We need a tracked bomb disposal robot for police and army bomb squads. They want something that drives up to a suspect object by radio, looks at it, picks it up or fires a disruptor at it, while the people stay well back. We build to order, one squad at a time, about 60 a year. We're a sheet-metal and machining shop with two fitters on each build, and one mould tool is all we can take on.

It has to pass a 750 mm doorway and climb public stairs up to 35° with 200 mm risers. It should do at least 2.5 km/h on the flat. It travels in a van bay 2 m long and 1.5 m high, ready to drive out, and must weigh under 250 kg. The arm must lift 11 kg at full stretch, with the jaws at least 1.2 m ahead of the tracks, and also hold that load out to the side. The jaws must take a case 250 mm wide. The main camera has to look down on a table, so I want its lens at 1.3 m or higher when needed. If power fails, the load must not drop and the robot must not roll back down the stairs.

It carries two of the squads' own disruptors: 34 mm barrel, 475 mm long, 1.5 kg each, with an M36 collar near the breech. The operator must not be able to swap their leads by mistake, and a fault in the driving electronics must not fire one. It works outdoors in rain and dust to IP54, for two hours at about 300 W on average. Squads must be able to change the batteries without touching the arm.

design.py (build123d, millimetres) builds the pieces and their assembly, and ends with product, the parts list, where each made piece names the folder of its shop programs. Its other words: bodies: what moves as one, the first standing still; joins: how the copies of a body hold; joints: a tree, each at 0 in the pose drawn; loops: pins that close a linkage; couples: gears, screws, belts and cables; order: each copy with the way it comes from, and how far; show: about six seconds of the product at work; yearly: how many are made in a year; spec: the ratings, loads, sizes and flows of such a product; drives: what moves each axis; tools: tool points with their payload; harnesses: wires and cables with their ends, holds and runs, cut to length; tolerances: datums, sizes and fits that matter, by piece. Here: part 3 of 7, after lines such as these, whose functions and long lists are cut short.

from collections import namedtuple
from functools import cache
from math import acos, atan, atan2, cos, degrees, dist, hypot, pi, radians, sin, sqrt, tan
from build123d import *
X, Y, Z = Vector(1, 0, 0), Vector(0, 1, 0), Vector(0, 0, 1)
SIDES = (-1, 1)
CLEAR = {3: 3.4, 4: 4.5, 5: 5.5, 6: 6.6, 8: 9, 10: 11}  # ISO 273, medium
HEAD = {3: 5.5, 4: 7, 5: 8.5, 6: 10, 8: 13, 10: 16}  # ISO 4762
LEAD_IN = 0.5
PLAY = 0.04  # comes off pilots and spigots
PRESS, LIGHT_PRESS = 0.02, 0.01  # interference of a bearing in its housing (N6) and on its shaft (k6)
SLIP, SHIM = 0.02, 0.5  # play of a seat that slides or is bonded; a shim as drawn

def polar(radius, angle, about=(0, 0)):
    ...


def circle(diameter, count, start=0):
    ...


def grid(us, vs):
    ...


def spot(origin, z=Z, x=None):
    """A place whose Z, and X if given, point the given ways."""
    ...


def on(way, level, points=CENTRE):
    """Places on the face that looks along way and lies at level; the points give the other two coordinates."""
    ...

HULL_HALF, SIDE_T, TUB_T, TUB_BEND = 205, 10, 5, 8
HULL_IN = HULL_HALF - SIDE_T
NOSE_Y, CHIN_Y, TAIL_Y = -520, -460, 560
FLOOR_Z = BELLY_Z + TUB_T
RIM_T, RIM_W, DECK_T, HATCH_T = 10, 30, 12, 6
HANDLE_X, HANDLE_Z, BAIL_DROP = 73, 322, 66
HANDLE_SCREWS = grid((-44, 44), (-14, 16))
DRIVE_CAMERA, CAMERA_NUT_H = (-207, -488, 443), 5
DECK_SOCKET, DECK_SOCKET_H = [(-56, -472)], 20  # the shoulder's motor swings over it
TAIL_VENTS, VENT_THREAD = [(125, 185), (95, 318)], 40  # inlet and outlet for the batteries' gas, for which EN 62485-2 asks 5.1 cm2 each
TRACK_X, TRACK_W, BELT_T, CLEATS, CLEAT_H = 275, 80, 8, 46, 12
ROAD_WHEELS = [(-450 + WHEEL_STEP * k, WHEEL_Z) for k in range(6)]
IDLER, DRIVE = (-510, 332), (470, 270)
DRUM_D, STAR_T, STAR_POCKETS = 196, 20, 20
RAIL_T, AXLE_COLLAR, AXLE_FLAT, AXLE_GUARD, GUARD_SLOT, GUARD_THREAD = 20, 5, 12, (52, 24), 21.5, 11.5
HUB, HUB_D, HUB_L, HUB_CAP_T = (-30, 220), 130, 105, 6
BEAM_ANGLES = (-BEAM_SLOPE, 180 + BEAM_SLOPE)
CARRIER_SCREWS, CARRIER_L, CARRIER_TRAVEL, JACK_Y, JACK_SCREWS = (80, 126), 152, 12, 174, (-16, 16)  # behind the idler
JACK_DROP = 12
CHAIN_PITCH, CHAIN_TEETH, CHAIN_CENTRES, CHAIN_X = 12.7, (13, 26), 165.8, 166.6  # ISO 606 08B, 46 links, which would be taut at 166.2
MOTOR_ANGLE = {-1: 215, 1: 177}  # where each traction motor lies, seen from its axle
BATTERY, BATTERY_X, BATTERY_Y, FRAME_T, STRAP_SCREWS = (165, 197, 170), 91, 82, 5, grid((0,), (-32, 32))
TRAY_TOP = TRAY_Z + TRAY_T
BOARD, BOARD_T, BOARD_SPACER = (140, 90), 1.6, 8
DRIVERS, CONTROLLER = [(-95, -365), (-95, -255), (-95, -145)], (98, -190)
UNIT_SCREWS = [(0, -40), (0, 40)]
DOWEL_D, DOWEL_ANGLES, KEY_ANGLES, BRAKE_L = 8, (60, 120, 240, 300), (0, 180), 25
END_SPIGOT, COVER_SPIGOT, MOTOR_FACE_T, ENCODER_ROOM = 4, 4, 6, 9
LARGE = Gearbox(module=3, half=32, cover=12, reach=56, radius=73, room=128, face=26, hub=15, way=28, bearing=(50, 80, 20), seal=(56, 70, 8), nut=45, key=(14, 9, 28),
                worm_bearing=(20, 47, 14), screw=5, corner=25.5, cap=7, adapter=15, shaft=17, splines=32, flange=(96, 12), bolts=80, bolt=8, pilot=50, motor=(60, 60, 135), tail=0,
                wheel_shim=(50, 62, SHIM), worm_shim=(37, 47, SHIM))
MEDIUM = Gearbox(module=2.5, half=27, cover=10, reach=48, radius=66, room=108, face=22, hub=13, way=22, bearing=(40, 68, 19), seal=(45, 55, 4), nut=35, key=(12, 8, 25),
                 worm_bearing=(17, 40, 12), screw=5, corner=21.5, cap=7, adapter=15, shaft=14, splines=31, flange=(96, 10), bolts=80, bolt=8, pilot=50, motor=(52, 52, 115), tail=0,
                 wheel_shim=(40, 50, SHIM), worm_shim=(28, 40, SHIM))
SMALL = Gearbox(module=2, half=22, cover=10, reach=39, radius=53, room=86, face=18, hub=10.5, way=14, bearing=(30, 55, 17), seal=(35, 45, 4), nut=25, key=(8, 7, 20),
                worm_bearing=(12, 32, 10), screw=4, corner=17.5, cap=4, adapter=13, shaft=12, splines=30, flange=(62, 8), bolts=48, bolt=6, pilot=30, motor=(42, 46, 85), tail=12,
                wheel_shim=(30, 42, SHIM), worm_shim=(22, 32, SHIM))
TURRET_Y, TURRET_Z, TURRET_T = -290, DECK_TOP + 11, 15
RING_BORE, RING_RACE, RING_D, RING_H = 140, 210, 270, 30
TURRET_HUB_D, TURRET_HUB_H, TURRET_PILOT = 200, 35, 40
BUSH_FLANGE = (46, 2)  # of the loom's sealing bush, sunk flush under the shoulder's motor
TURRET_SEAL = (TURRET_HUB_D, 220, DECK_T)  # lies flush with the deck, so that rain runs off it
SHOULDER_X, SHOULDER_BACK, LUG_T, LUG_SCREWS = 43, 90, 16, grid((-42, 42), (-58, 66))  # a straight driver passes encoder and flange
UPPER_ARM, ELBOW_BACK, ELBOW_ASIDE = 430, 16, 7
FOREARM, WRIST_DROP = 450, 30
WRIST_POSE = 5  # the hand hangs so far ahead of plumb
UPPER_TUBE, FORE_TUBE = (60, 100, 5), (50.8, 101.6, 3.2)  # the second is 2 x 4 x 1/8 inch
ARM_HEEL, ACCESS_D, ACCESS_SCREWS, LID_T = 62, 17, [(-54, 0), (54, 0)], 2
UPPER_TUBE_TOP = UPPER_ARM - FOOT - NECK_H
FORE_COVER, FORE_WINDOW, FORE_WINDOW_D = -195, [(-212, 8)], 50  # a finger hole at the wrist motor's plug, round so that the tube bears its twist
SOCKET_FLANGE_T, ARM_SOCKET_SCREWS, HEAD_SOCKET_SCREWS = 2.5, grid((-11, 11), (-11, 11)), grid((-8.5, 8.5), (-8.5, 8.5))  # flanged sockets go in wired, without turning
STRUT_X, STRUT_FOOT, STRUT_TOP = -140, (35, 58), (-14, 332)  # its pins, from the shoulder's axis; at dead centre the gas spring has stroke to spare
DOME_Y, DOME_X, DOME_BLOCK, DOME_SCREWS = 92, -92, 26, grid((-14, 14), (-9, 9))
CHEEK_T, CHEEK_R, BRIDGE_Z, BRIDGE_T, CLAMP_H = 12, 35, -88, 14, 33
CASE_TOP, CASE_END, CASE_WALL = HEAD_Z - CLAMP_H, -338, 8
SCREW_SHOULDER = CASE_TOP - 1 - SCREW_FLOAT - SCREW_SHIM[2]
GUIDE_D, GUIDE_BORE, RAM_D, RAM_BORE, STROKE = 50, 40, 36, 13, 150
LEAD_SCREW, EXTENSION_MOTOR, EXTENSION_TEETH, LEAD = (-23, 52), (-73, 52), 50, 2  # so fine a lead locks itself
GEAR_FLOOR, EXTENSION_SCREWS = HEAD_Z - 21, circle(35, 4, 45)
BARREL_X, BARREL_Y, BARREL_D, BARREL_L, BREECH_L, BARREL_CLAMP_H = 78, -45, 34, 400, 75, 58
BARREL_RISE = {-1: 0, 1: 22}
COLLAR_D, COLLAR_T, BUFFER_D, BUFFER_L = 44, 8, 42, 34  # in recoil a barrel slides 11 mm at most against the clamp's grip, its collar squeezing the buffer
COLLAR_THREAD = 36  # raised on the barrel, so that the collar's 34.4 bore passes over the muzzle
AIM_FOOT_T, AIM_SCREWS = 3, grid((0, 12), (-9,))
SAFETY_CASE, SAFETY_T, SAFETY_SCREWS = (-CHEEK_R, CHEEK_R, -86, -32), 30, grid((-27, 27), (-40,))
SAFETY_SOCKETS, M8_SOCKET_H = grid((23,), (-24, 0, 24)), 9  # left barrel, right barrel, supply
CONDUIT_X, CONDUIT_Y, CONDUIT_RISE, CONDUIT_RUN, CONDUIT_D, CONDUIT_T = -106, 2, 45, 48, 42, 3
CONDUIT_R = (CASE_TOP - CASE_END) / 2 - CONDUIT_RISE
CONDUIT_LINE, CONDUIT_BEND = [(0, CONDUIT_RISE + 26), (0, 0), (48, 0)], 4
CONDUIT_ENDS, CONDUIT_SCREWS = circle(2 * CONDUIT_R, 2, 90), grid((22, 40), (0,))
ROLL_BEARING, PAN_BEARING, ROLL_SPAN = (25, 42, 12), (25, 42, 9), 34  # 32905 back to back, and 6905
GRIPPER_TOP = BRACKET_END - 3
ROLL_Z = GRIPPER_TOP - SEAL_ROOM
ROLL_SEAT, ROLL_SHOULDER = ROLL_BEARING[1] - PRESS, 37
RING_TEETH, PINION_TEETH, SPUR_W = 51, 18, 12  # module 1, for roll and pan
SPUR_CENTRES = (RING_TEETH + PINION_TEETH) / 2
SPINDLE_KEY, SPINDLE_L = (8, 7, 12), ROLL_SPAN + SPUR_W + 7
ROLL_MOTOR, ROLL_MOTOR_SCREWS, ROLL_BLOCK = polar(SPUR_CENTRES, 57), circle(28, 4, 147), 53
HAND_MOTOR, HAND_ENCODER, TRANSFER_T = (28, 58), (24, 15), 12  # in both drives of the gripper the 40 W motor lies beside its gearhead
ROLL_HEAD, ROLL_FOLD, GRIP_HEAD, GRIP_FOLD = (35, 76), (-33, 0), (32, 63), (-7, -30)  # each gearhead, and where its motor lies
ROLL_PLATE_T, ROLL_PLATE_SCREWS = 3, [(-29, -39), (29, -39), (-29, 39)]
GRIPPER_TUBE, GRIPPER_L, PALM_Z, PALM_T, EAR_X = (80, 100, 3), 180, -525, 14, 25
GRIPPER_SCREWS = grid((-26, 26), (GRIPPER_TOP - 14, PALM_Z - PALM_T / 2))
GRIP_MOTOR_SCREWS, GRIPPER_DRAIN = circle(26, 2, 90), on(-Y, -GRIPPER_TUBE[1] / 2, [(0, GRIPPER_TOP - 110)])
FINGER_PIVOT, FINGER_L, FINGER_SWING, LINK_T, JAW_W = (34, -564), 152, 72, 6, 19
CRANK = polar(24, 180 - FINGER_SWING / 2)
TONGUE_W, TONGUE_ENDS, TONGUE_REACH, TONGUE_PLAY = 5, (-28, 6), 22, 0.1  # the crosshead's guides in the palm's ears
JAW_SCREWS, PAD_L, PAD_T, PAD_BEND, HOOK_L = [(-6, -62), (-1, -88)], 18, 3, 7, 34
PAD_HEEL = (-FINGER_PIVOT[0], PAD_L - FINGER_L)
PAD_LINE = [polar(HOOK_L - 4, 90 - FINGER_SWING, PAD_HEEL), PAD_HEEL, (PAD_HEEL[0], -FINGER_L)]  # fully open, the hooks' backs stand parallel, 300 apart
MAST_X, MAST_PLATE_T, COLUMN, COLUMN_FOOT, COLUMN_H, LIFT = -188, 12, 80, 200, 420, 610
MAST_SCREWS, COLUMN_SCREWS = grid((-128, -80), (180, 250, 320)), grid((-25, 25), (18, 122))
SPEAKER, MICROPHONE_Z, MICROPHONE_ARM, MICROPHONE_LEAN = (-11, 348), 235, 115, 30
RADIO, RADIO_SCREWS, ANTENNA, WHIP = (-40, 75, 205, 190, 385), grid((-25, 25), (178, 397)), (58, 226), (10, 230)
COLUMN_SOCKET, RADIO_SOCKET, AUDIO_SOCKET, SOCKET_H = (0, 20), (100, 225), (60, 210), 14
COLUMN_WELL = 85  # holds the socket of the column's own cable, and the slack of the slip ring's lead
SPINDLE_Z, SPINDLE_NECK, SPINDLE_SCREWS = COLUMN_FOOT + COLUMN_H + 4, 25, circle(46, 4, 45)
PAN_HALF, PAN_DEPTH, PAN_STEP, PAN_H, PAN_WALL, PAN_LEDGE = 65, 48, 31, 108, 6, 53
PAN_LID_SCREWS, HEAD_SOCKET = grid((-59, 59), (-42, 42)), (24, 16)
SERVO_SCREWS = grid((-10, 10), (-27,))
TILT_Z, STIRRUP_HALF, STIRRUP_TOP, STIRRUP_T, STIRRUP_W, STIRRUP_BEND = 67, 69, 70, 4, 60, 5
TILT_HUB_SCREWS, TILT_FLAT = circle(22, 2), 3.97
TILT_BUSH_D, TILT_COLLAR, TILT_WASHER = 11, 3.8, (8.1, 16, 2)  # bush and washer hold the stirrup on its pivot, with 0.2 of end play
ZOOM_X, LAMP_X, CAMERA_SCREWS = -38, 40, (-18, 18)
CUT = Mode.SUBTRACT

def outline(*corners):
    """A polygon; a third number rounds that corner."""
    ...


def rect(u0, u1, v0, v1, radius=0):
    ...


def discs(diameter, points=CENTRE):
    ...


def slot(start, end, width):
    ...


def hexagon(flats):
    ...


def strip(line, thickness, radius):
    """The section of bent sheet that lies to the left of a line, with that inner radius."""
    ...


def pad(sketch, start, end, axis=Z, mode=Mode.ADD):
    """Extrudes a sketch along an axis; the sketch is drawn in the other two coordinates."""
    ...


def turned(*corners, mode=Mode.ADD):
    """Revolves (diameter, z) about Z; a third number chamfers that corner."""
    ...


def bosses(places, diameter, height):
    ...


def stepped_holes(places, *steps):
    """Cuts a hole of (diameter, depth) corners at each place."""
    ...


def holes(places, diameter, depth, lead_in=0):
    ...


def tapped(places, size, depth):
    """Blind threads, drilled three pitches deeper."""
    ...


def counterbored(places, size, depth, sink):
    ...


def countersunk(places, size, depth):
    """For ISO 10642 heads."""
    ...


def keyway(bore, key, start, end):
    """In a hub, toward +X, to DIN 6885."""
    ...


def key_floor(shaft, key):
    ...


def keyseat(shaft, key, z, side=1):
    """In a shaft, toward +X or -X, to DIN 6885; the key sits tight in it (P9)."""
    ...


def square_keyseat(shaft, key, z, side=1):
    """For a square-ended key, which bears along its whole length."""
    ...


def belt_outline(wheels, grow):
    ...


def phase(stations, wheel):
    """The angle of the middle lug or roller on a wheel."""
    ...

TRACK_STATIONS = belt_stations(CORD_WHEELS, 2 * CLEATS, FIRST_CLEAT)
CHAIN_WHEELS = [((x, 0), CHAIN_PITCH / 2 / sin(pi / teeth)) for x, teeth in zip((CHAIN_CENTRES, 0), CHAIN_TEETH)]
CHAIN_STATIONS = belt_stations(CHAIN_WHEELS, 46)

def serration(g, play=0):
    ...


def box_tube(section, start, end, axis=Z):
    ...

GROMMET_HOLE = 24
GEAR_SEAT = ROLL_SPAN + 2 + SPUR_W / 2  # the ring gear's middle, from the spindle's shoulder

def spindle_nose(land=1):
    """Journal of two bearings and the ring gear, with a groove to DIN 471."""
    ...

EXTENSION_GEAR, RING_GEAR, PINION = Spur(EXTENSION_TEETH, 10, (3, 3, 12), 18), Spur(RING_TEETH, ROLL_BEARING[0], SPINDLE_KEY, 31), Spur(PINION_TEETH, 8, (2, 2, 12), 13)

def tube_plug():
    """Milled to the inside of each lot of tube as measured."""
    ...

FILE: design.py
def make_roll_plate():
    with BuildPart() as piece:
        pad(rect(-36.5, 36.5, -46.5, 46.5, 3), -ROLL_PLATE_T, 0)
        holes(on(Z, 0), 27, ROLL_PLATE_T)
        holes(on(Z, 0, [ROLL_MOTOR]), 21, ROLL_PLATE_T)
        holes(on(Z, 0, ROLL_PLATE_SCREWS), CLEAR[4], ROLL_PLATE_T)
        countersunk(on(Z, 0, [(ROLL_MOTOR[0] + u, ROLL_MOTOR[1] + v) for u, v in ROLL_MOTOR_SCREWS]), 3, ROLL_PLATE_T)
    return piece.part


def make_gripper_case():
    with BuildPart() as piece:
        box_tube(GRIPPER_TUBE, GRIPPER_TOP - GRIPPER_L, GRIPPER_TOP)
        for s in SIDES:
            holes(on(X * s, s * GRIPPER_TUBE[0] / 2, GRIPPER_SCREWS), CLEAR[6], GRIPPER_TUBE[2])
        holes(GRIPPER_DRAIN, 5, GRIPPER_TUBE[2])
    return piece.part


def make_gripper_palm():
    (x, plug), pivot, gap = tube_plug(), FINGER_PIVOT[1] - PALM_Z, JAW_W / 2 + LINK_T + 0.3
    with BuildPart() as piece:
        pad(plug, -PALM_T, 0)
        for s in SIDES:
            pad(rect(s * gap, s * EAR_X, -45, 45, 2), pivot - 26, -PALM_T)
        holes(on(X, EAR_X, grid((-FINGER_PIVOT[0], FINGER_PIVOT[0]), (pivot,))), 8, 2 * EAR_X)
        pad(slot((0, pivot - 30), (0, pivot + CRANK[1] + TONGUE_ENDS[1] + 1), TONGUE_W + TONGUE_PLAY), -EAR_X, EAR_X, X, CUT)
        holes(on(Z, 0), 16, PALM_T, LEAD_IN)
        holes(on(Z, 0, [(-GRIP_FOLD[0], GRIP_FOLD[1])]), HAND_ENCODER[0] + 2, HAND_MOTOR[1] + HAND_ENCODER[1] - GRIP_HEAD[1] + 1)
        for s in SIDES:
            tapped(on(X * s, s * x, [(y, z - PALM_Z) for y, z in GRIPPER_SCREWS[1::2]]), 6, 11)
        counterbored(on(-Z, -PALM_T, GRIP_MOTOR_SCREWS), 4, PALM_T, 6)
    return piece.part


def make_crosshead():
    """Its tongues run in the palm, so that a load on one finger doesn't bend the spindle. The motor draws it onto its thread."""
    foot = TONGUE_ENDS[0]
    side = [(8, foot, 1), (8, -11, 5.5), (23, -11, 1), (23, 8, 1)]
    with BuildPart() as piece:
        pad(outline(*side, *[(-y, z, radius) for y, z, radius in side[::-1]]), 0.2 - JAW_W / 2, JAW_W / 2 - 0.2, X)
        pad(rect(-TONGUE_W / 2, TONGUE_W / 2, *TONGUE_ENDS, 1), -TONGUE_REACH, TONGUE_REACH, X)
        for s in SIDES:
            pad(slot((s * 9.8, 0), (s * 30, 0), 6.1), -JAW_W, JAW_W, X, CUT)
        holes(on(Z, 8), 10, 16)
        holes(on(-Z, foot), CLEAR[10], -8 - foot)
    return piece.part


def make_finger_link():
    """About its pivot, on the +Y side."""
    with BuildPart() as piece:
        with BuildSketch(Plane.YZ) as side:
            add(belt_outline([((0, 0), 10), (CRANK, 7)], 0))
            add(belt_outline([((0, 0), 10), *((at, 9) for at in JAW_SCREWS)], 0))
        extrude(side.sketch, amount=LINK_T, dir=X)
        holes(on(X, LINK_T), 8.05, LINK_T)
        holes(on(X, LINK_T, [CRANK]), 6, LINK_T)
        holes(on(X, LINK_T, JAW_SCREWS), CLEAR[5], LINK_T)
    return piece.part


def make_jaw():
    """A hook: its round heel bears square on a case of any width, and the vee behind it cages pipes from 50 mm."""
    face = PAD_HEEL[0] + PAD_T
    heel = face, PAD_HEEL[1] - PAD_T * tan(radians(FINGER_SWING / 2))
    with BuildPart() as piece:
        pad(outline((-24, -53, 3), (3, -53, 3), (17, -130, 20), (face + 9, -FINGER_L, 6), (face, -FINGER_L), (*heel, PAD_BEND), (*polar(HOOK_L + 1, 90 - FINGER_SWING, heel), 4.5)), -JAW_W / 2, JAW_W / 2, X)
        holes(on(X, JAW_W / 2, JAW_SCREWS), 5, JAW_W)
    return piece.part


def make_jaw_pad():
    with BuildPart() as piece:
        pad(strip(PAD_LINE, PAD_T, PAD_BEND), -JAW_W / 2, JAW_W / 2, X)
    return piece.part


def make_conduit_bracket():
    with BuildPart() as piece:
        pad(strip(CONDUIT_LINE, CONDUIT_T, CONDUIT_BEND), -22, 22, Y)
        holes(on(Z, CONDUIT_T, CONDUIT_SCREWS), CLEAR[5], CONDUIT_T)
        holes(on(-X, 0, [(0, CONDUIT_RISE)]), 32.5, CONDUIT_T)
    return piece.part


# ---- Mast and head
def make_mast_plate():
    with BuildPart() as piece:
        pad(rect(MAST_X - 38, -64, MAST_SCREWS[0][1] - 14, 340, 6), 0, MAST_PLATE_T, Y)
        holes(on(-Y, 0, MAST_SCREWS), CLEAR[6], MAST_PLATE_T)
        countersunk(on(-Y, 0, [(MAST_X + x, COLUMN_FOOT + z) for x, z in COLUMN_SCREWS]), 8, MAST_PLATE_T)
    return piece.part


def make_microphone_arm():
    with BuildPart() as piece:
        pad(slot((0, 0), (0, MICROPHONE_ARM), 34), 0, 20)
        counterbored(on(Z, 20, [(0, 0), (0, 30)]), 6, 20, 12)
        holes(on(Z, 20, [(0, MICROPHONE_ARM)]), 10, 20)
    return piece.part


def make_pan_spindle():
    with BuildPart() as piece:
        turned((RAM_BORE, -SPINDLE_NECK), (58, -SPINDLE_NECK, LEAD_IN), (58, 7 - SPINDLE_NECK, LEAD_IN), (34, 7 - SPINDLE_NECK), (34, -1), *spindle_nose())
        square_keyseat(ROLL_BEARING[0], SPINDLE_KEY, GEAR_SEAT - 1)
        holes(on(-Z, -SPINDLE_NECK, SPINDLE_SCREWS), CLEAR[5], 7)
    return piece.part


def make_pan_housing():
    x, y = PAN_HALF - PAN_WALL, PAN_DEPTH - 5
    with BuildPart() as piece:
        pad(rect(-51, 51, -42, 42, 8), 0, PAN_STEP)
        pad(rect(-PAN_HALF, PAN_HALF, -PAN_DEPTH, PAN_DEPTH, 5), PAN_STEP, PAN_H)
        pad(rect(-x, x, -y, y, 10.5), PAN_LEDGE, PAN_H, mode=CUT)
        pad(outline((-x, -y, 10.5), (19, -y, 10.5), (19, -21, 4), (x, -21, 10.5), (x, y, 10.5), (-x, y, 10.5)), ROLL_SPAN, PAN_LEDGE, mode=CUT)
        holes(on(-Z, 0), ROLL_SHOULDER, ROLL_SPAN)
        holes(on(-Z, 0), ROLL_SEAT, PAN_BEARING[2], LEAD_IN)
        holes(on(Z, ROLL_SPAN), ROLL_SEAT, PAN_BEARING[2])
        tapped(on(Z, PAN_LEDGE, [(SPUR_CENTRES + u, v) for u, v in SERVO_SCREWS]), 4, 8)
        holes(on(-X, -PAN_HALF, [(0, TILT_Z)]), 11, PAN_WALL)
        holes(on(-X, -PAN_HALF, [(v, TILT_Z + u) for u, v in SERVO_SCREWS]), CLEAR[4], PAN_WALL)
        holes(on(X, PAN_HALF, [(0, TILT_Z)]), 6, PAN_WALL)
        holes(on(Z, ROLL_SPAN, [(-32, HEAD_SOCKET[0])]), 22, ROLL_SPAN - 6)
        holes(on(-X, -51, [HEAD_SOCKET]), 16.2, 19)
        tapped(on(-X, -51, [(HEAD_SOCKET[0] + u, HEAD_SOCKET[1] + v) for u, v in HEAD_SOCKET_SCREWS]), 3, 6.5)
        tapped(on(Z, PAN_H, PAN_LID_SCREWS), 4, 10)
    return piece.part


def make_pan_lid():
    with BuildPart() as piece:
        pad(rect(-PAN_HALF, PAN_HALF, -PAN_DEPTH, PAN_DEPTH, 5), 0, LID_T)
        holes(on(Z, LID_T, PAN_LID_SCREWS), CLEAR[4], LID_T)
    return piece.part


STIRRUP_OUT, STIRRUP_FACE = STIRRUP_HALF + STIRRUP_T, STIRRUP_TOP + STIRRUP_T
STIRRUP_LINE = [(STIRRUP_OUT, -20), (STIRRUP_OUT, STIRRUP_FACE), (-STIRRUP_OUT, STIRRUP_FACE), (-STIRRUP_OUT, -20)]


def make_camera_stirrup():
    with BuildPart() as piece:
        pad(strip(STIRRUP_LINE, STIRRUP_T, STIRRUP_BEND), -STIRRUP_W / 2, STIRRUP_W / 2, Y)
        holes(on(Z, STIRRUP_FACE, grid((ZOOM_X, LAMP_X), CAMERA_SCREWS)), CLEAR[4], STIRRUP_T)
        holes(on(X, STIRRUP_OUT), TILT_BUSH_D, STIRRUP_T)
        holes(on(-X, -STIRRUP_OUT), 10.5, STIRRUP_T)
        holes(on(-X, -STIRRUP_OUT, TILT_HUB_SCREWS), 4, STIRRUP_T)
    return piece.part


def make_tilt_bush():
    bore, outside, _ = TILT_WASHER
    with BuildPart() as piece:
        turned((bore, -TILT_COLLAR), (outside, -TILT_COLLAR, LEAD_IN), (outside, 0), (TILT_BUSH_D + 0.06, 0), (TILT_BUSH_D + 0.06, STIRRUP_T - 0.3, LEAD_IN), (bore, STIRRUP_T - 0.3))
    return piece.part


TILT_STEM = STIRRUP_OUT - PAN_HALF + PAN_WALL  # from the stirrup to the motor's face


def make_tilt_hub():
    with BuildPart() as piece:
        turned((0, 5), (32, 5, 1), (32, 0), (10 - PLAY, 0), (10 - PLAY, -TILT_STEM - 14, LEAD_IN), (0, -TILT_STEM - 14))
        pad(rect(TILT_FLAT, 6, -6, 6), -TILT_STEM - 14, 1 - TILT_STEM, mode=CUT)
        holes(on(Z, 5, TILT_HUB_SCREWS), CLEAR[4], 5)
    return piece.part


# ---- Bought parts, to their catalogue sizes
@cache
def make_screw(standard, size, length):
    head = {"ISO4762": [(size, 0), (HEAD[size], 0), (HEAD[size], size, size / 10), (0, size)],
            "ISO7380": [(size, 0), (1.9 * size, 0), (1.9 * size, 0.08 * size), (1.6 * size, 0.3 * size), (0.9 * size, 0.55 * size), (0, 0.55 * size)],
            "ISO10642": [(size, -0.62 * size), (2.24 * size, 0), (0, 0)]}.get(standard, [(size, 0), (0, 0)])
    top = head[-1][1]
    with BuildPart() as piece:
        turned((0, -length), (size, -length, min(0.12 * size, 0.6)), *head)
        if standard == "ISO4017":
            pad(hexagon(HEAD[size]), 0, round(0.66 * size, 1))
        else:
            pad(hexagon((0.8 if standard == "ISO4762" else 0.6) * size), top - 0.4 * size, top, mode=CUT)
    return piece.part


@cache
def make_ring(bore, outside, width):
    """A lip seal, washer, shim, spacer, magnet ring or dowel."""
    with BuildPart() as piece:
        turned((bore, 0), (outside, 0), (outside, width), (bore, width))
    return piece.part


def bearing_ring(seat, race, width):
    with BuildPart() as piece:
        turned((seat, 0), (race, 0), (race, width / 2 - 2), (race + 4, width / 2), (race, width / 2 + 2), (race, width), (seat, width))
    return piece.part


def make_inner_ring(bore, outside, width):
    return bearing_ring(bore, bore + 0.32 * (outside - bore), width)


def make_outer_ring(bore, outside, width):
    return bearing_ring(outside, bore + 0.32 * (outside - bore) + 0.1, width)


def make_circlip(groove, outside, thickness):
    with BuildPart() as piece:
        add(make_ring(groove, outside, thickness))
        pad(rect(-outside, 0, -1, 1), 0, thickness, mode=CUT)
    return piece.part


def make_key(width, height, length):
    with BuildPart() as piece:
        pad(slot((0, (width - length) / 2), (0, (length - width) / 2), width), 0, height, X)
    return piece.part


def make_square_key(width, height, length):
    with BuildPart() as piece:
        pad(rect(0, height, -width / 2, width / 2), -length / 2, length / 2)
    return piece.part


def make_flanged_bush():
    with BuildPart() as piece:
        turned((10.04, -8), (12, -8), (12, 0), (18, 0), (18, 1), (10.04, 1))
    return piece.part


def make_gland():
    with BuildPart() as piece:
        turned((10, -8), (16, -8), (16, 0), (15.2, 0), (15.2, 5.5), (21, 5.5), (21, 20), (15.2, 25), (10, 25), (8, 20), (8, 10), (10, 8))  # its seal is drawn closed
        pad(hexagon(19) - discs(10), 0, 3.5)
    return piece.part


def make_deck_socket():
    with BuildPart() as piece:
        turned((0, -DECK_T), (16, -DECK_T, 1), (16, 0), (22, 0), (22, DECK_SOCKET_H, 3), (0, DECK_SOCKET_H))
        pad(hexagon(24), 0, 3)
        bosses(on(-X, 0, [(0, DECK_SOCKET_H / 2)]), 8, 11 + M8_SOCKET_H)
    return piece.part


def make_panel_nut(size, flats, height=4):
    with BuildPart() as piece:
        pad(hexagon(flats) - discs(size), 0, height)
    return piece.part


def make_grommet(wall, bore=19):
    with BuildPart() as piece:
        turned((bore, 2, 1), (29, 2, 1), (29, 0), (GROMMET_HOLE, 0), (GROMMET_HOLE, -wall), (26, -wall), (26, -wall - 2, 1), (bore, -wall - 2, 1))
    return piece.part


def make_membrane_vent():
    with BuildPart() as piece:
        turned((0, -4), (6, -4, LEAD_IN), (6, 0), (9, 0), (9, 5, 1), (0, 5))
        pad(hexagon(10), 0, 3)
    return piece.part


def make_turret_grommet():
    """Keeps rain out of the turret's hollow shaft. Its bead is drawn free: the bore squeezes the wall by a tenth. The slit is left off"""
    with BuildPart() as piece:
        turned((10, -7, 1), (TURRET_PILOT - 1, -7), (TURRET_PILOT + 3.2, -4), (TURRET_PILOT + 3.2, -3), (TURRET_PILOT - 1, 0), (BUSH_FLANGE[0], 0), (*BUSH_FLANGE, 1), (10, BUSH_FLANGE[1], 3))
    return piece.part


def make_deck_seal():
    shaft, seat, width = TURRET_SEAL
    with BuildPart() as piece:
        turned((seat - 6, 0), (seat, 0), (seat, width), (shaft, width), (shaft, width - 4), (seat - 6, width - 4))
    return piece.part


def make_tie_mount():
    with BuildPart() as piece:
        pad(rect(-7, 7, -5, 5, 2), 0, 5)
        pad(rect(-2.5, 2.5, -5, 5), 1.5, 3.5, mode=CUT)
        pad(discs(4), -3, 0)
    return piece.part


def make_tube_insert(width, depth, wall):
    with BuildPart() as piece:
        pad(rect(-width / 2, width / 2, -depth / 2, depth / 2, 2), 0, 4)
        pad(rect(wall - width / 2, width / 2 - wall, wall - depth / 2, depth / 2 - wall, 1), -5, 0)
        pad(rect(wall + 2 - width / 2, width / 2 - wall - 2, wall + 2 - depth / 2, depth / 2 - wall - 2, 1), -5, 0, mode=CUT)
    return piece.part


def make_spacer(diameter, height, size, stud):
    """A rubber mount or a board's spacer: stud below, thread above."""
    with BuildPart() as piece:
        turned((0, -stud), (size, -stud), (size, 0), (diameter, 0), (diameter, height), (size, height), (size, height - 1.6 * size - 1), (0, height - 1.6 * size - 1))
    return piece.part


def make_tray_keeper():
    with BuildPart() as piece:
        turned((0, -7), (5, -7, LEAD_IN), (5, 0), (7, 0), (7, 4.1), (11, 4.1), (11, 6.8, LEAD_IN), (0, 6.8))
        pad(rect(-6, 6, -0.6, 0.6), 5.5, 7, mode=CUT)
    return piece.part


def make_handle_plate():
    with BuildPart() as piece:
        pad(rect(-55, 55, -26, 27, 6), 0, 2.5)
        pad(outline((-8, 2), (8, 2), (7, 14, 6), (-7, 14, 6)), -50, 50, X)
        holes(on(X, 50, [(0, 7.5)]), 8.2, 100)
        holes(on(Z, 2.5, HANDLE_SCREWS), CLEAR[5], 2.5)
    return piece.part


def make_handle_bail():
    with BuildPart() as piece:
        way = rect(-62, 62, -BAIL_DROP, 0, 11).face().outer_wire()
        sweep(Plane(way @ 0, z_dir=way % 0) * discs(8), way)
    return piece.part


def keyed_shaft(diameter, key, start, end):
    """A motor's shaft with its key, toward +X, at the end."""
    pad(discs(diameter - SLIP), start, end)
    pad(rect(0, key_floor(diameter, key) + key[1], -key[0] / 2, key[0] / 2), end - key[2], end)


def make_keyed_shaft(diameter, key, length, nose=0):
    with BuildPart() as piece:
        keyed_shaft(diameter, key, -20, length)
        if nose:
            pad(discs(diameter - SLIP), length, length + nose)
    return piece.part


def make_gearmotor(diameter, gearhead, length, pilot, shaft, screws, size, motor=None, socket=()):
    """A planetary gearmotor behind its face at Z = 0."""
    motor = motor or diameter - 2
    with BuildPart() as piece:
        turned((0, -length), (motor, -length, 2), (motor, -gearhead), (diameter, -gearhead), (diameter, 0), (pilot, 0), (pilot, 2), (shaft + 0.1, 2), (shaft + 0.1, -20), (0, -20))
        holes(on(Z, 0, screws), size, 2 * size + 1)
        if socket:
            bosses(socket, 12, SOCKET_H)
    return piece.part


def make_folded_gearmotor(gearhead, fold, pilot, shaft, screws, size):
    """A planetary gearhead behind its face at Z = 0; a spur stage across its tail leads to the motor and encoder beside it."""
    diameter, length = gearhead
    motor_end = HAND_MOTOR[1] - length
    with BuildPart() as piece:
        turned((0, -length - TRANSFER_T), (diameter, -length - TRANSFER_T), (diameter, 0), (pilot, 0), (pilot, 2), (shaft + 0.1, 2), (shaft + 0.1, -20), (0, -20))
        pad(slot((0, 0), fold, 22), -length - TRANSFER_T, -length)
        pad(discs(HAND_MOTOR[0], [fold]), -length - TRANSFER_T, motor_end)
        pad(discs(HAND_ENCODER[0], [fold]), motor_end, motor_end + HAND_ENCODER[1])
        holes(on(Z, 0, screws), size, 2 * size + 1)
    return piece.part


def motor_length(joint):
    return sum(joint.gearbox.motor[1:]) + BRAKE_L * ("brake" in joint.motor)


def motor_socket(joint):
    """The mouth of the M12 power socket: on the motor's side, or on its end where it lies inside the forearm."""
    if joint.gearbox is SMALL:
        return spot((0, 0, -motor_length(joint) - 10), -Z)
    return Rot(Z=joint.socket) * spot((joint.gearbox.motor[0] / 2 + 10, 0, -130), X)


def make_joint_motor(joint):
    g, length = joint.gearbox, motor_length(joint)
    diameter, gearhead, _ = g.motor
    with BuildPart() as piece:
        bosses([motor_socket(joint) * Pos(Z=-SOCKET_H)], 12, SOCKET_H)
        turned((0, -length), (diameter - 2, -length, 2), (diameter - 2, -gearhead), (diameter, -gearhead), (diameter, 0), (g.worm_bearing[1] - 6, 0), (g.worm_bearing[1] - 6, 2), (0, 2))
        pad(rect(-g.half, g.half, -g.half, g.half, 4), -MOTOR_FACE_T, 0)
        stepped_holes(on(Z, 2), (g.shaft + 0.1, 0), (g.shaft + 0.1, 18), (g.shaft + 4.1, 18), (g.shaft + 4.1, 22))
        holes(on(Z, 0, g.end_screws), CLEAR[g.screw], MOTOR_FACE_T)
    return piece.part


def make_joint_motor_shaft(g):
    """The gearhead holds it by its collar, so its end stays 1 clear of the worm's."""
    with BuildPart() as piece:
        pad(discs(g.shaft), -20, 2)
        pad(discs(g.shaft + 4), -20, -16)
        pad(serration(g, 2 * PLAY), 2, 2 + g.grip)
    return piece.part


def encoder_socket(g):
    return spot((17, 0, 4.5), X) if g is SMALL else spot((0, 0, ENCODER_ROOM + 7))


def make_read_head(g):
    """Its case covers the magnet ring, and closes on the ring nut with a lip"""
    nut, top = g.seal[0], ENCODER_ROOM - 0.7
    with BuildPart() as piece:
        pad(rect(-17, 17, -9, 5, 2), 0, 4)
        pad(rect(-8, 8, -7, 5) + discs(nut + 22, [(0, -g.head_y)]), 0, top)
        bosses([encoder_socket(g) * Pos(Z=-2 if g is SMALL else -8)], *((5, 2) if g is SMALL else (8, 8)))
        stepped_holes(on(-Z, 0, [(0, -g.head_y)]), (nut + 18, 0), (nut + 18, 7), (nut + 0.4, 7), (nut + 0.4, top))
        holes(on(Z, 4, circle(24, 2)), CLEAR[3], 4)
    return piece.part


def make_sprocket(teeth, bore, key, hub, length, set_screw=None):
    """ISO 606 08B, with its teeth about Z = 0."""
    radius = CHAIN_PITCH / 2 / sin(pi / teeth)
    gap = discs(9.1, [(radius, 0)]) + outline((radius - 2, -3.8), (radius + 6, -8), (radius + 6, 8), (radius - 2, 3.8))
    with BuildPart() as piece:
        with BuildSketch():
            Circle(radius + 2.5)
            with PolarLocations(0, teeth):
                add(gap, mode=CUT)
        extrude(amount=3.6, both=True)
        pad(discs(hub), -3.6, length - 3.6)
        holes(on(Z, 40), bore, 80)
        keyway(bore, key, -40, 40)
        if set_screw:
            holes(set_screw, 6, hub / 2)
    return piece.part


def make_chain():
    with BuildPart() as piece:
        for s in SIDES:
            pad(belt_outline(CHAIN_WHEELS, 5.5) - belt_outline(CHAIN_WHEELS, -5.5), s * 3.9, s * 6.4)
        pad(discs(8.5, [point for point, _, _ in CHAIN_STATIONS]), -3.9, 3.9)
        pad(discs(4.45, [point for point, _, _ in CHAIN_STATIONS]), -8.5, 8.5)
    return piece.part


def make_slewing_ring(bore, outside, screws):
    with BuildPart() as piece:
        turned((bore, 0, 1), (outside, 0), (outside, -RING_H), (bore, -RING_H))
        holes(on(Z, 0, screws), 8, 20)
    return piece.part


def strut_eye():
    pad(discs(24), -6, 6, X)
    holes(on(X, 6), 10.05, 12)


def make_strut_body():
    with BuildPart() as piece:
        turned((0, 8), (11, 8), (11, 26), (38, 26, 3), (38, 240, 3), (12.1, 240), (12.1, 30), (0, 30))
        strut_eye()
    return piece.part


def make_strut_rod():
    with BuildPart() as piece:
        turned((0, -8), (11, -8), (11, -14), (12, -14), (12, -226), (0, -226))
        strut_eye()
    return piece.part


def make_flanged_socket(tail, depth, thread, height, screws):
    half = screws[-1][0] + 3.5
    with BuildPart() as piece:
        turned((0, -depth), (tail, -depth), (tail, 0), (thread, 0), (thread, height), (0, height))
        pad(rect(-half, half, -half, half, 3), 0, SOCKET_FLANGE_T)
        holes(on(Z, SOCKET_FLANGE_T, screws), CLEAR[3], SOCKET_FLANGE_T)
    return piece.part


def make_round_plug():
    with BuildPart() as piece:
        turned((23, 6), (28, 6, 1), (28, 24, 1), (20, 24), (20, 30), (17, 30), (17, 50, 3), (0, 50), (0, 16), (23, 16))
    return piece.part


def make_dome_camera():
    """Its swivel stud, by which it is aimed, points along +X"""
    with BuildPart() as piece:
        turned((0, 20), (60, 20), (60, -30), (0, -30))
        fillet(piece.edges().filter_by(GeomType.CIRCLE).sort_by(Axis.Z)[-1], 14)
        pad(discs(18), 20, 31, X)
        pad(discs(10), 31, 43, X)
    return piece.part


def make_dome_window():
    with BuildPart() as piece:
        turned((0, -30), (60, -30), (60, -52), (0, -52))
        fillet(piece.edges().filter_by(GeomType.CIRCLE).sort_by(Axis.Z)[0], 20)
    return piece.part


def make_drive_camera():
    """Camera, sun hood and lamp in one case; it looks along -Y, and a nut on its stud locks the aim."""
    with BuildPart() as piece:
        pad(rect(-21, 21, -24, 24, 3), 0, 58)
        pad(outline((-24, 58), (26, 58), (26, 62), (13, 74), (-13, 74), (-24, 62)), -32, 24, Y)
        pad(slot((0, 76), (0, 92), 26), -22, 14, Y)
        pad(rect(-13, 13, 16, 48, 3), -24, -22, Y, CUT)
        holes(on(-Y, -22, [(0, 91)]), 18, 2)
        pad(discs(10), -12 - CAMERA_NUT_H, 0)
    return piece.part


def make_pane(width, height, radius):
    with BuildPart() as piece:
        pad(rect(-width / 2, width / 2, -height / 2, height / 2, radius), 0, 2)
    return piece.part


def make_aiming_camera():
    """Its foot lies on the barrel bracket's end; the play of the two screws sets it along the barrel."""
    with BuildPart() as piece:
        pad(rect(-20, 0, BARREL_Y - 11, BARREL_Y + 11, 3), -47, -2)
        pad(discs(16, [(-10, BARREL_Y)]), -57, -47)
        pad(discs(5, [(-10, BARREL_Y)]), -2, 3)
        pad(rect(BARREL_Y, 18, -16, -2, 2), -AIM_FOOT_T, 0, X)
        holes(on(X, 0, AIM_SCREWS), CLEAR[4], AIM_FOOT_T)
    return piece.part


def make_head_unit(width, window):
    """The sealed case of the zoom camera or of the lamp; it looks along -Y."""
    with BuildPart() as piece:
        pad(rect(-width / 2, width / 2, 0, 78, 5), -68, 62, Y)
        holes(on(-Y, -68, [(0, 39)]), window, 5)
        bosses(on(-Y, -68, grid((9 - width / 2, width / 2 - 9), (10, 68))), 8, 2)
        bosses(on(Z, 78, [(0, 20)]), 20, 22)
        holes(on(-Z, 0, grid((0,), CAMERA_SCREWS)), 4, 9)
    return piece.part


def make_lead_screw():
    with BuildPart() as piece:
        turned((0, CASE_END + 1), (10, CASE_END + 1, LEAD_IN), (10, CASE_END + CASE_WALL + 1), (14, CASE_END + CASE_WALL + 1), (14, SCREW_SHOULDER), (0, SCREW_SHOULDER))
        turned((0, SCREW_SHOULDER), (10, SCREW_SHOULDER), (10, GEAR_FLOOR + 3), (10 + LIGHT_PRESS, GEAR_FLOOR + 3), (10 + LIGHT_PRESS, GEAR_FLOOR + 17, LEAD_IN), (0, GEAR_FLOOR + 17))
        keyseat(10, EXTENSION_GEAR.key, GEAR_FLOOR + 10)
    return piece.part


def make_lead_nut():
    with BuildPart() as piece:
        turned((14.1, -22), (20, -22), (20, 0), (14.1, 0))
        pad(hexagon(22) - discs(14.1), 0, 5)
    return piece.part


def make_slip_ring():
    with BuildPart() as piece:
        turned((0, -28), (RAM_BORE - 0.1, -28, LEAD_IN), (RAM_BORE - 0.1, 0), (17, 0), (17, 1), (6.1, 1), (6.1, -3), (9.1, -3), (9.1, -20), (0, -20))
    return piece.part


def make_slip_ring_rotor():
    with BuildPart() as piece:
        turned((0, -19.9), (9, -19.9), (9, -3.1), (6, -3.1), (6, 2), (0, 2))
    return piece.part


def make_disruptor():
    """The outside of a certified accessory"""
    with BuildPart() as piece:
        turned((0, -BARREL_L), (BARREL_D, -BARREL_L, 1), (BARREL_D, 0), (47, 0, 2), (47, BREECH_L - 10, 3), (30, BREECH_L - 10), (30, BREECH_L, 2), (0, BREECH_L))
        pad(discs(COLLAR_THREAD), -BARREL_CLAMP_H - BARREL_RISE[1], COLLAR_T - BARREL_CLAMP_H)
        bosses(on(Z, BREECH_L), 8, M8_SOCKET_H)
        pad(rect(-9, 9, 28, 58, 3), -30, -20, Y, CUT)
    return piece.part


def make_safety_unit():
    """It keeps both firing pairs shorted and cut off, unless it has its supply through the arming key, its own key is turned, and a coded command arrives."""
    with BuildPart() as piece:
        pad(rect(*SAFETY_CASE, 5), 0, SAFETY_T, X)
        bosses(on(-Z, SAFETY_CASE[2], SAFETY_SOCKETS), 8, M8_SOCKET_H)
        bosses(on(-Y, -CHEEK_R, [(SAFETY_T / 2, -58)]), 18, 4)
        pad(rect(-CHEEK_R - 18, -CHEEK_R - 2, -65, -51, 3), SAFETY_T / 2 - 1, SAFETY_T / 2 + 1, X)
        counterbored(on(X, SAFETY_T, SAFETY_SCREWS), 4, SAFETY_T, 9)
    return piece.part

def make_muzzle_cover():
    """Drawn stretched over the barrel"""
    with BuildPart() as piece:
        turned((0, -2), (40, -2, 1), (40, 42), (BARREL_D, 42), (BARREL_D, 0), (0, 0))
    return piece.part


def make_pull_strap():
    line = [(-22, 70), (-22, -6), (-16, -50), (-26, -100), (14, -98), (22, -50), (22, 70)]
    with BuildPart() as piece:
        pad(strip(line, 2, 0), -7, 7, Y)
    return piece.part


def make_conduit():
    """A corrugated loop in the XZ plane, with a threaded fitting at each end."""
    bend = [spot((-CONDUIT_RUN - CONDUIT_R * sin(a), 0, CONDUIT_R * cos(a)), Vector(-cos(a), 0, -sin(a)), Y) for a in (pi * (k + 0.5) / 12 for k in range(12))]
    ribs = [place * Pos(Z=-3) for place in bend + [spot((-x, 0, s * CONDUIT_R), X) for s in SIDES for x in (29, 41)]]
    with BuildPart() as piece:
        for diameter, mode in ((CONDUIT_D - 8, Mode.ADD), (CONDUIT_D - 14, CUT)):
            revolve(Plane.YZ.offset(-CONDUIT_RUN) * discs(diameter, [(0, CONDUIT_R)]), Axis((-CONDUIT_RUN, 0, 0), -Y), 180, mode=mode)
            if mode is Mode.ADD:
                bosses(ribs, CONDUIT_D, 6)
                pad(discs(CONDUIT_D + 2, CONDUIT_ENDS), -20, 0, X)
                pad(discs(32, CONDUIT_ENDS), 0, 8, X)
            pad(discs(diameter, CONDUIT_ENDS), -CONDUIT_RUN, 0 if mode is Mode.ADD else 8, X, mode)
    return piece.part


MICROPHONE_FOOT = spot((-18, -COLUMN / 2, MICROPHONE_Z), -Y, X) * Rot(Z=-MICROPHONE_LEAN)
COLUMN_THREADS = [(8, 9, on(-Y, -COLUMN / 2, COLUMN_SCREWS)), (6, 9, on(Y, COLUMN / 2, RADIO_SCREWS) + [MICROPHONE_FOOT, MICROPHONE_FOOT * Pos(Y=30)]), (10, 9, on(-Y, -COLUMN / 2, [SPEAKER]))]


def make_column_stage(stage):
    """Stage 0 stands still and holds the motor."""
    half, foot, glider = (COLUMN / 2, 27.9, 22.9)[stage], (0, 30, 33)[stage], 72
    square = lambda h: rect(-h, h, -h, h, 5)
    with BuildPart() as piece:
        pad(square(half), foot, COLUMN_H - 6)
        if stage:
            pad(square(half + 2), foot, foot + glider)
        if stage < 2:
            room, floor = (28, 23)[stage], 30 + 3 * stage
            pad(square(room), floor, COLUMN_H, mode=CUT)
            pad(square(room + 2), floor, floor + glider + LIFT / 2, mode=CUT)
        else:
            pad(square(COLUMN / 2), COLUMN_H - 6, SPINDLE_Z - COLUMN_FOOT)
            holes(on(Z, SPINDLE_Z - COLUMN_FOOT, SPINDLE_SCREWS), 5, 10)
            holes(on(Z, SPINDLE_Z - COLUMN_FOOT), 34, COLUMN_WELL)
        if stage == 0:
            bosses(on(X, COLUMN / 2, [COLUMN_SOCKET]), 23, SOCKET_H)
            for size, depth, places in COLUMN_THREADS:
                holes(places, size, depth)
    return piece.part


def make_speaker():
    with BuildPart() as piece:
        turned((0, -8), (10, -8), (10, 0), (62, 0), (62, 14, 3), (50, 14), (46, 10), (22, 10), (16, 17), (0, 17))
        holes(on(Z, 10, circle(34, 8)), 6, 2)
    return piece.part


def make_microphone():
    with BuildPart() as piece:
        turned((0, -14), (10, -14), (10, 0), (38, 0), (38, 34, 4), (26, 34), (26, 32), (0, 32))
        pad(discs(16, [(0, 16)]), -44, 44, X)
    return piece.part


def make_radio():
    left, right, depth, foot, top = RADIO
    with BuildPart() as piece:
        pad(rect(left, right, COLUMN / 2, COLUMN / 2 + depth, 6), foot, top)
        pad(rect(-COLUMN / 2 + 4, COLUMN / 2 - 4, foot - 22, top + 22, 4), COLUMN / 2, COLUMN / 2 + 4, Y)
        pad(rect(left + 8, right - 8, foot + 8, top - 8, 6), COLUMN / 2 + depth, COLUMN / 2 + depth + 3, Y)
        holes(on(Y, COLUMN / 2 + 4, RADIO_SCREWS), CLEAR[6], 4)
        bosses(on(X, right, [RADIO_SOCKET]), 12, SOCKET_H)
        bosses(on(-Y, COLUMN / 2, [AUDIO_SOCKET]), 8, M8_SOCKET_H)
        holes(on(Z, top, [ANTENNA]), 16, 16)
        holes(on(Z, top, [WHIP]), 10, 12)
    return piece.part


STALK_L = 565


def make_antenna_stalk():
    """Both antennas screw into coaxial sockets of the radio."""
    with BuildPart() as piece:
        turned((0, -14), (16, -14), (16, 0), (32, 0), (32, 50, 4), (22, 50), (22, STALK_L - 6), (102, STALK_L, 1), (102, STALK_L + 22, 2), (0, STALK_L + 22))
    return piece.part


def make_radome():
    with BuildPart() as piece:
        turned((0, 0), (98, 0), (98, 104), (0, 104))
        fillet(piece.edges().filter_by(GeomType.CIRCLE).sort_by(Axis.Z)[-1], 10)
    return piece.part


def make_whip():
    with BuildPart() as piece:
        turned((0, -10), (10, -10), (10, 0), (18, 0), (18, 30), (10, 45), (7, 210, 2), (0, 210))
    return piece.part


def make_servo(hole, depth):
    with BuildPart() as piece:
        pad(rect(-14.5, 14.5, -32, 14, 3), -34, 0)
        holes(on(Z, 0), 16.1, 20)
        holes(on(Z, 0, SERVO_SCREWS), hole, depth)
    return piece.part


def make_servo_output(hollow):
    with BuildPart() as piece:
        pad(discs(16), -20, -0.5)
        if hollow:
            pad(discs(10) & rect(-6, 4, -6, 6), -16, 0, mode=CUT)
        else:
            keyed_shaft(PINION.bore, PINION.key, -1, 17)
    return piece.part


def make_shoulder_screw(length):
    with BuildPart() as piece:
        turned((0, -11), (6, -11, LEAD_IN), (6, 0), (8 - SLIP, 0), (8 - SLIP, length), (13, length), (13, length + 5.5, LEAD_IN), (0, length + 5.5))
        pad(hexagon(4), length + 2, length + 6, mode=CUT)
    return piece.part


def make_lock_nut():
    with BuildPart() as piece:
        pad(hexagon(10) - discs(6), 0, 5.2)
        turned((6, 5.2), (9.4, 5.2), (8, 7), (6, 7))
    return piece.part


BATTERY_POSTS = grid((-55, 55), (75,))


def make_battery():
    with BuildPart() as piece:
        pad(rect(-BATTERY[0] / 2, BATTERY[0] / 2, -BATTERY[1] / 2, BATTERY[1] / 2, 6), 0, BATTERY[2])
        bosses(on(Z, BATTERY[2], BATTERY_POSTS), 16, 3)
        bosses(on(Z, BATTERY[2], BATTERY_POSTS), 6, 12)
        pad(rect(-60, 60, -92, -52, 8) - rect(-52, 52, -84, -40, 4), BATTERY[2], BATTERY[2] + 4)  # its handle, folded down
    return piece.part


def make_tray_unit(width, height):
    """A case with two feet."""
    with BuildPart() as piece:
        pad(rect(-width / 2, width / 2, -46, 46, 4), 0, 3)
        pad(rect(-width / 2, width / 2, -34, 34, 4), 3, height)
        holes(on(Z, 3, UNIT_SCREWS), CLEAR[4], 3)
    return piece.part


def make_charge_socket():
    with BuildPart() as piece:
        turned((0, -25), (22, -25), (22, 0), (30, 0), (30, 3), (26, 3), (26, 16, 2), (0, 16))
    return piece.part


def make_hull_vent():
    """Its hood opens downward, toward +Y."""
    with BuildPart() as piece:
        turned((33, -11), (VENT_THREAD, -11), (VENT_THREAD, 0), (50, 0), (50, 26, 3), (0, 26), (0, 23), (33, 23))
        pad(rect(-15, 15, 0, 30), 3, 23, mode=CUT)
    return piece.part


def make_panel_switch(mushroom):
    with BuildPart() as piece:
        turned((0, -45), (22, -45), (22, 0), (30, 0), (30, 8, 2), *([(18, 8), (18, 14), (40, 14), (40, 26, 5), (0, 26)] if mushroom else [(0, 8)]))
        if not mushroom:
            pad(rect(-10, 10, 6, 28, 5), -1.5, 1.5, X)
    return piece.part


# ---- Where the links stand
def beside(side, point, out=0, angle=90):
    """On the hull's side, with Z pointing away from it and X at that angle in the robot's Y and Z."""
    return spot((side * (HULL_HALF + out), *point), X * side, Vector(0, *polar(1, angle)))


def both(points, out=0, angle=0):
    return [beside(s, p, out, angle) for s in SIDES for p in points]


def within(frames, places):
    return [frame * place for frame in (frames if isinstance(frames, list) else [frames]) for place in (places if isinstance(places, list) else [places])]


def meshing(angle, toward, teeth, other):
    """The angle of a tooth of the gear that lies toward that way of one with a tooth at angle."""
    return toward + 180 + 180 / other - (angle - toward) * teeth / other


HERE, FLIP = Location(), Rot(Y=180)
TRACKS = [spot((s * TRACK_X, 0, 0), X, Y) for s in SIDES]
WHEELS = both([*ROAD_WHEELS, IDLER], RAIL_T + AXLE_COLLAR)
AXLE_GUARDS = within(both(ROAD_WHEELS), FLIP)
HUBS, AXLE_UNITS = [beside(s, HUB, 0, 90 - 90 * s) for s in SIDES], both([DRIVE])
BEAMS = within(HUBS, [Pos(Z=HUB_L) * Rot(Z=a) for a in BEAM_ANGLES])
JACKS = both([(IDLER[0] + JACK_Y, IDLER[1] - JACK_DROP)])
CHAINS = [beside(s, DRIVE, CHAIN_X - HULL_HALF, MOTOR_ANGLE[s]) for s in SIDES]
AXLES = within(CHAINS, Pos(Z=HULL_HALF - CHAIN_X) * Rot(Z=phase(CHAIN_STATIONS, 1)))


def in_step(axle):
    """The axle, turned on by whole teeth of its chain wheel until the star's pockets meet the belt's lugs."""
    turns = [axle * Rot(Z=360 * k / CHAIN_TEETH[1]) for k in range(CHAIN_TEETH[1])]
    return max(turns, key=lambda t: cos(STAR_POCKETS * (atan2(t.x_axis.direction.Z, t.x_axis.direction.Y) - radians(phase(TRACK_STATIONS, 3)))))


AXLES = [in_step(axle) for axle in AXLES]
STARS = within(AXLES, Pos(Z=TRACK_X - HULL_HALF))
MOUNTS = within(CHAINS, Pos(CHAIN_CENTRES, 0, HULL_IN - CHAIN_X))
ROTOR_TURN = Rot(Z=phase(CHAIN_STATIONS, 0))
SPROCKETS = within(CHAINS, Pos(X=CHAIN_CENTRES) * ROTOR_TURN)
HANDLES = on(-Y, NOSE_Y, grid((-HANDLE_X, HANDLE_X), (HANDLE_Z,)))
BATTERIES = [Pos(s * BATTERY_X, BATTERY_Y, FLOOR_Z) for s in SIDES]
BOARDS = on(Z, TRAY_TOP + BOARD_SPACER, DRIVERS) + [spot((*CONTROLLER, TRAY_TOP + BOARD_SPACER), Z, -X)]

TURRET = Pos(0, TURRET_Y, TURRET_Z)
SHOULDER = TURRET * Pos(0, SHOULDER_BACK, TURRET_T + LARGE.centres + LARGE.half)
UPPER = SHOULDER * Pos(X=SHOULDER_X - LARGE.output - UPPER_TUBE[0] / 2)
NECK = UPPER * Pos(Z=UPPER_TUBE_TOP)
ELBOW = UPPER * Pos(ELBOW_ASIDE, ELBOW_BACK, UPPER_ARM)
TOP_BOX = ELBOW * Pos(Z=MEDIUM.radius) * Rot(Z=180)
FORE = ELBOW * Pos(X=MEDIUM.output + FORE_TUBE[0] / 2)
DOME = FORE * Pos(0, DOME_Y - FOREARM, FORE_TUBE[1] / 2)
ACCESS = [UPPER * spot((-UPPER_TUBE[0] / 2, 0, 0), -X, Z), *(FORE * spot((FORE_TUBE[0] / 2, y, 0), X, Y) for y in (0, FORE_COVER))]
WRIST = FORE * Pos(0, -FOREARM, -WRIST_DROP)
HAND = WRIST * Rot(X=-WRIST_POSE)
STRUT_LEAN = Rot(X=degrees(atan2(STRUT_FOOT[0] - STRUT_TOP[0], STRUT_TOP[1] - STRUT_FOOT[1])))
STRUT = [SHOULDER * Pos(STRUT_X, *pin) for pin in (STRUT_FOOT, STRUT_TOP)]
RAM = HAND * spot((0, 0, ROLL_Z), -Z, Y)
EXTENSION_ROTOR = HAND * Pos(*EXTENSION_MOTOR) * Rot(Z=meshing(0, 180, EXTENSION_TEETH, EXTENSION_TEETH))
ROLL_FACE = HAND * Pos(*ROLL_MOTOR, ROLL_Z - ROLL_BLOCK - ROLL_PLATE_T)
ROLL_ROTOR = ROLL_FACE * Rot(Z=meshing(90, degrees(atan2(*ROLL_MOTOR[::-1])), RING_TEETH, PINION_TEETH))
FINGERS = [HAND * Rot(Z=a) * Pos(0, *FINGER_PIVOT) for a in (0, 180)]
BARREL_CLAMPS = [HAND * Pos(s * BARREL_X, BARREL_Y, CASE_END) * Rot(Z=90 - 90 * s) for s in SIDES]
BARRELS = [HAND * Pos(s * BARREL_X, BARREL_Y, CASE_END + BARREL_RISE[s]) for s in SIDES]
AIM = HAND * Pos(CONDUIT_X, 0, CASE_END)
CONDUIT_FEET = [HAND * Pos(CONDUIT_X, CONDUIT_Y, CASE_TOP) * Rot(X=180), HAND * Pos(CONDUIT_X, CONDUIT_Y, CASE_END)]
CONDUIT = HAND * Pos(CONDUIT_X, CONDUIT_Y, (CASE_TOP + CASE_END) / 2)
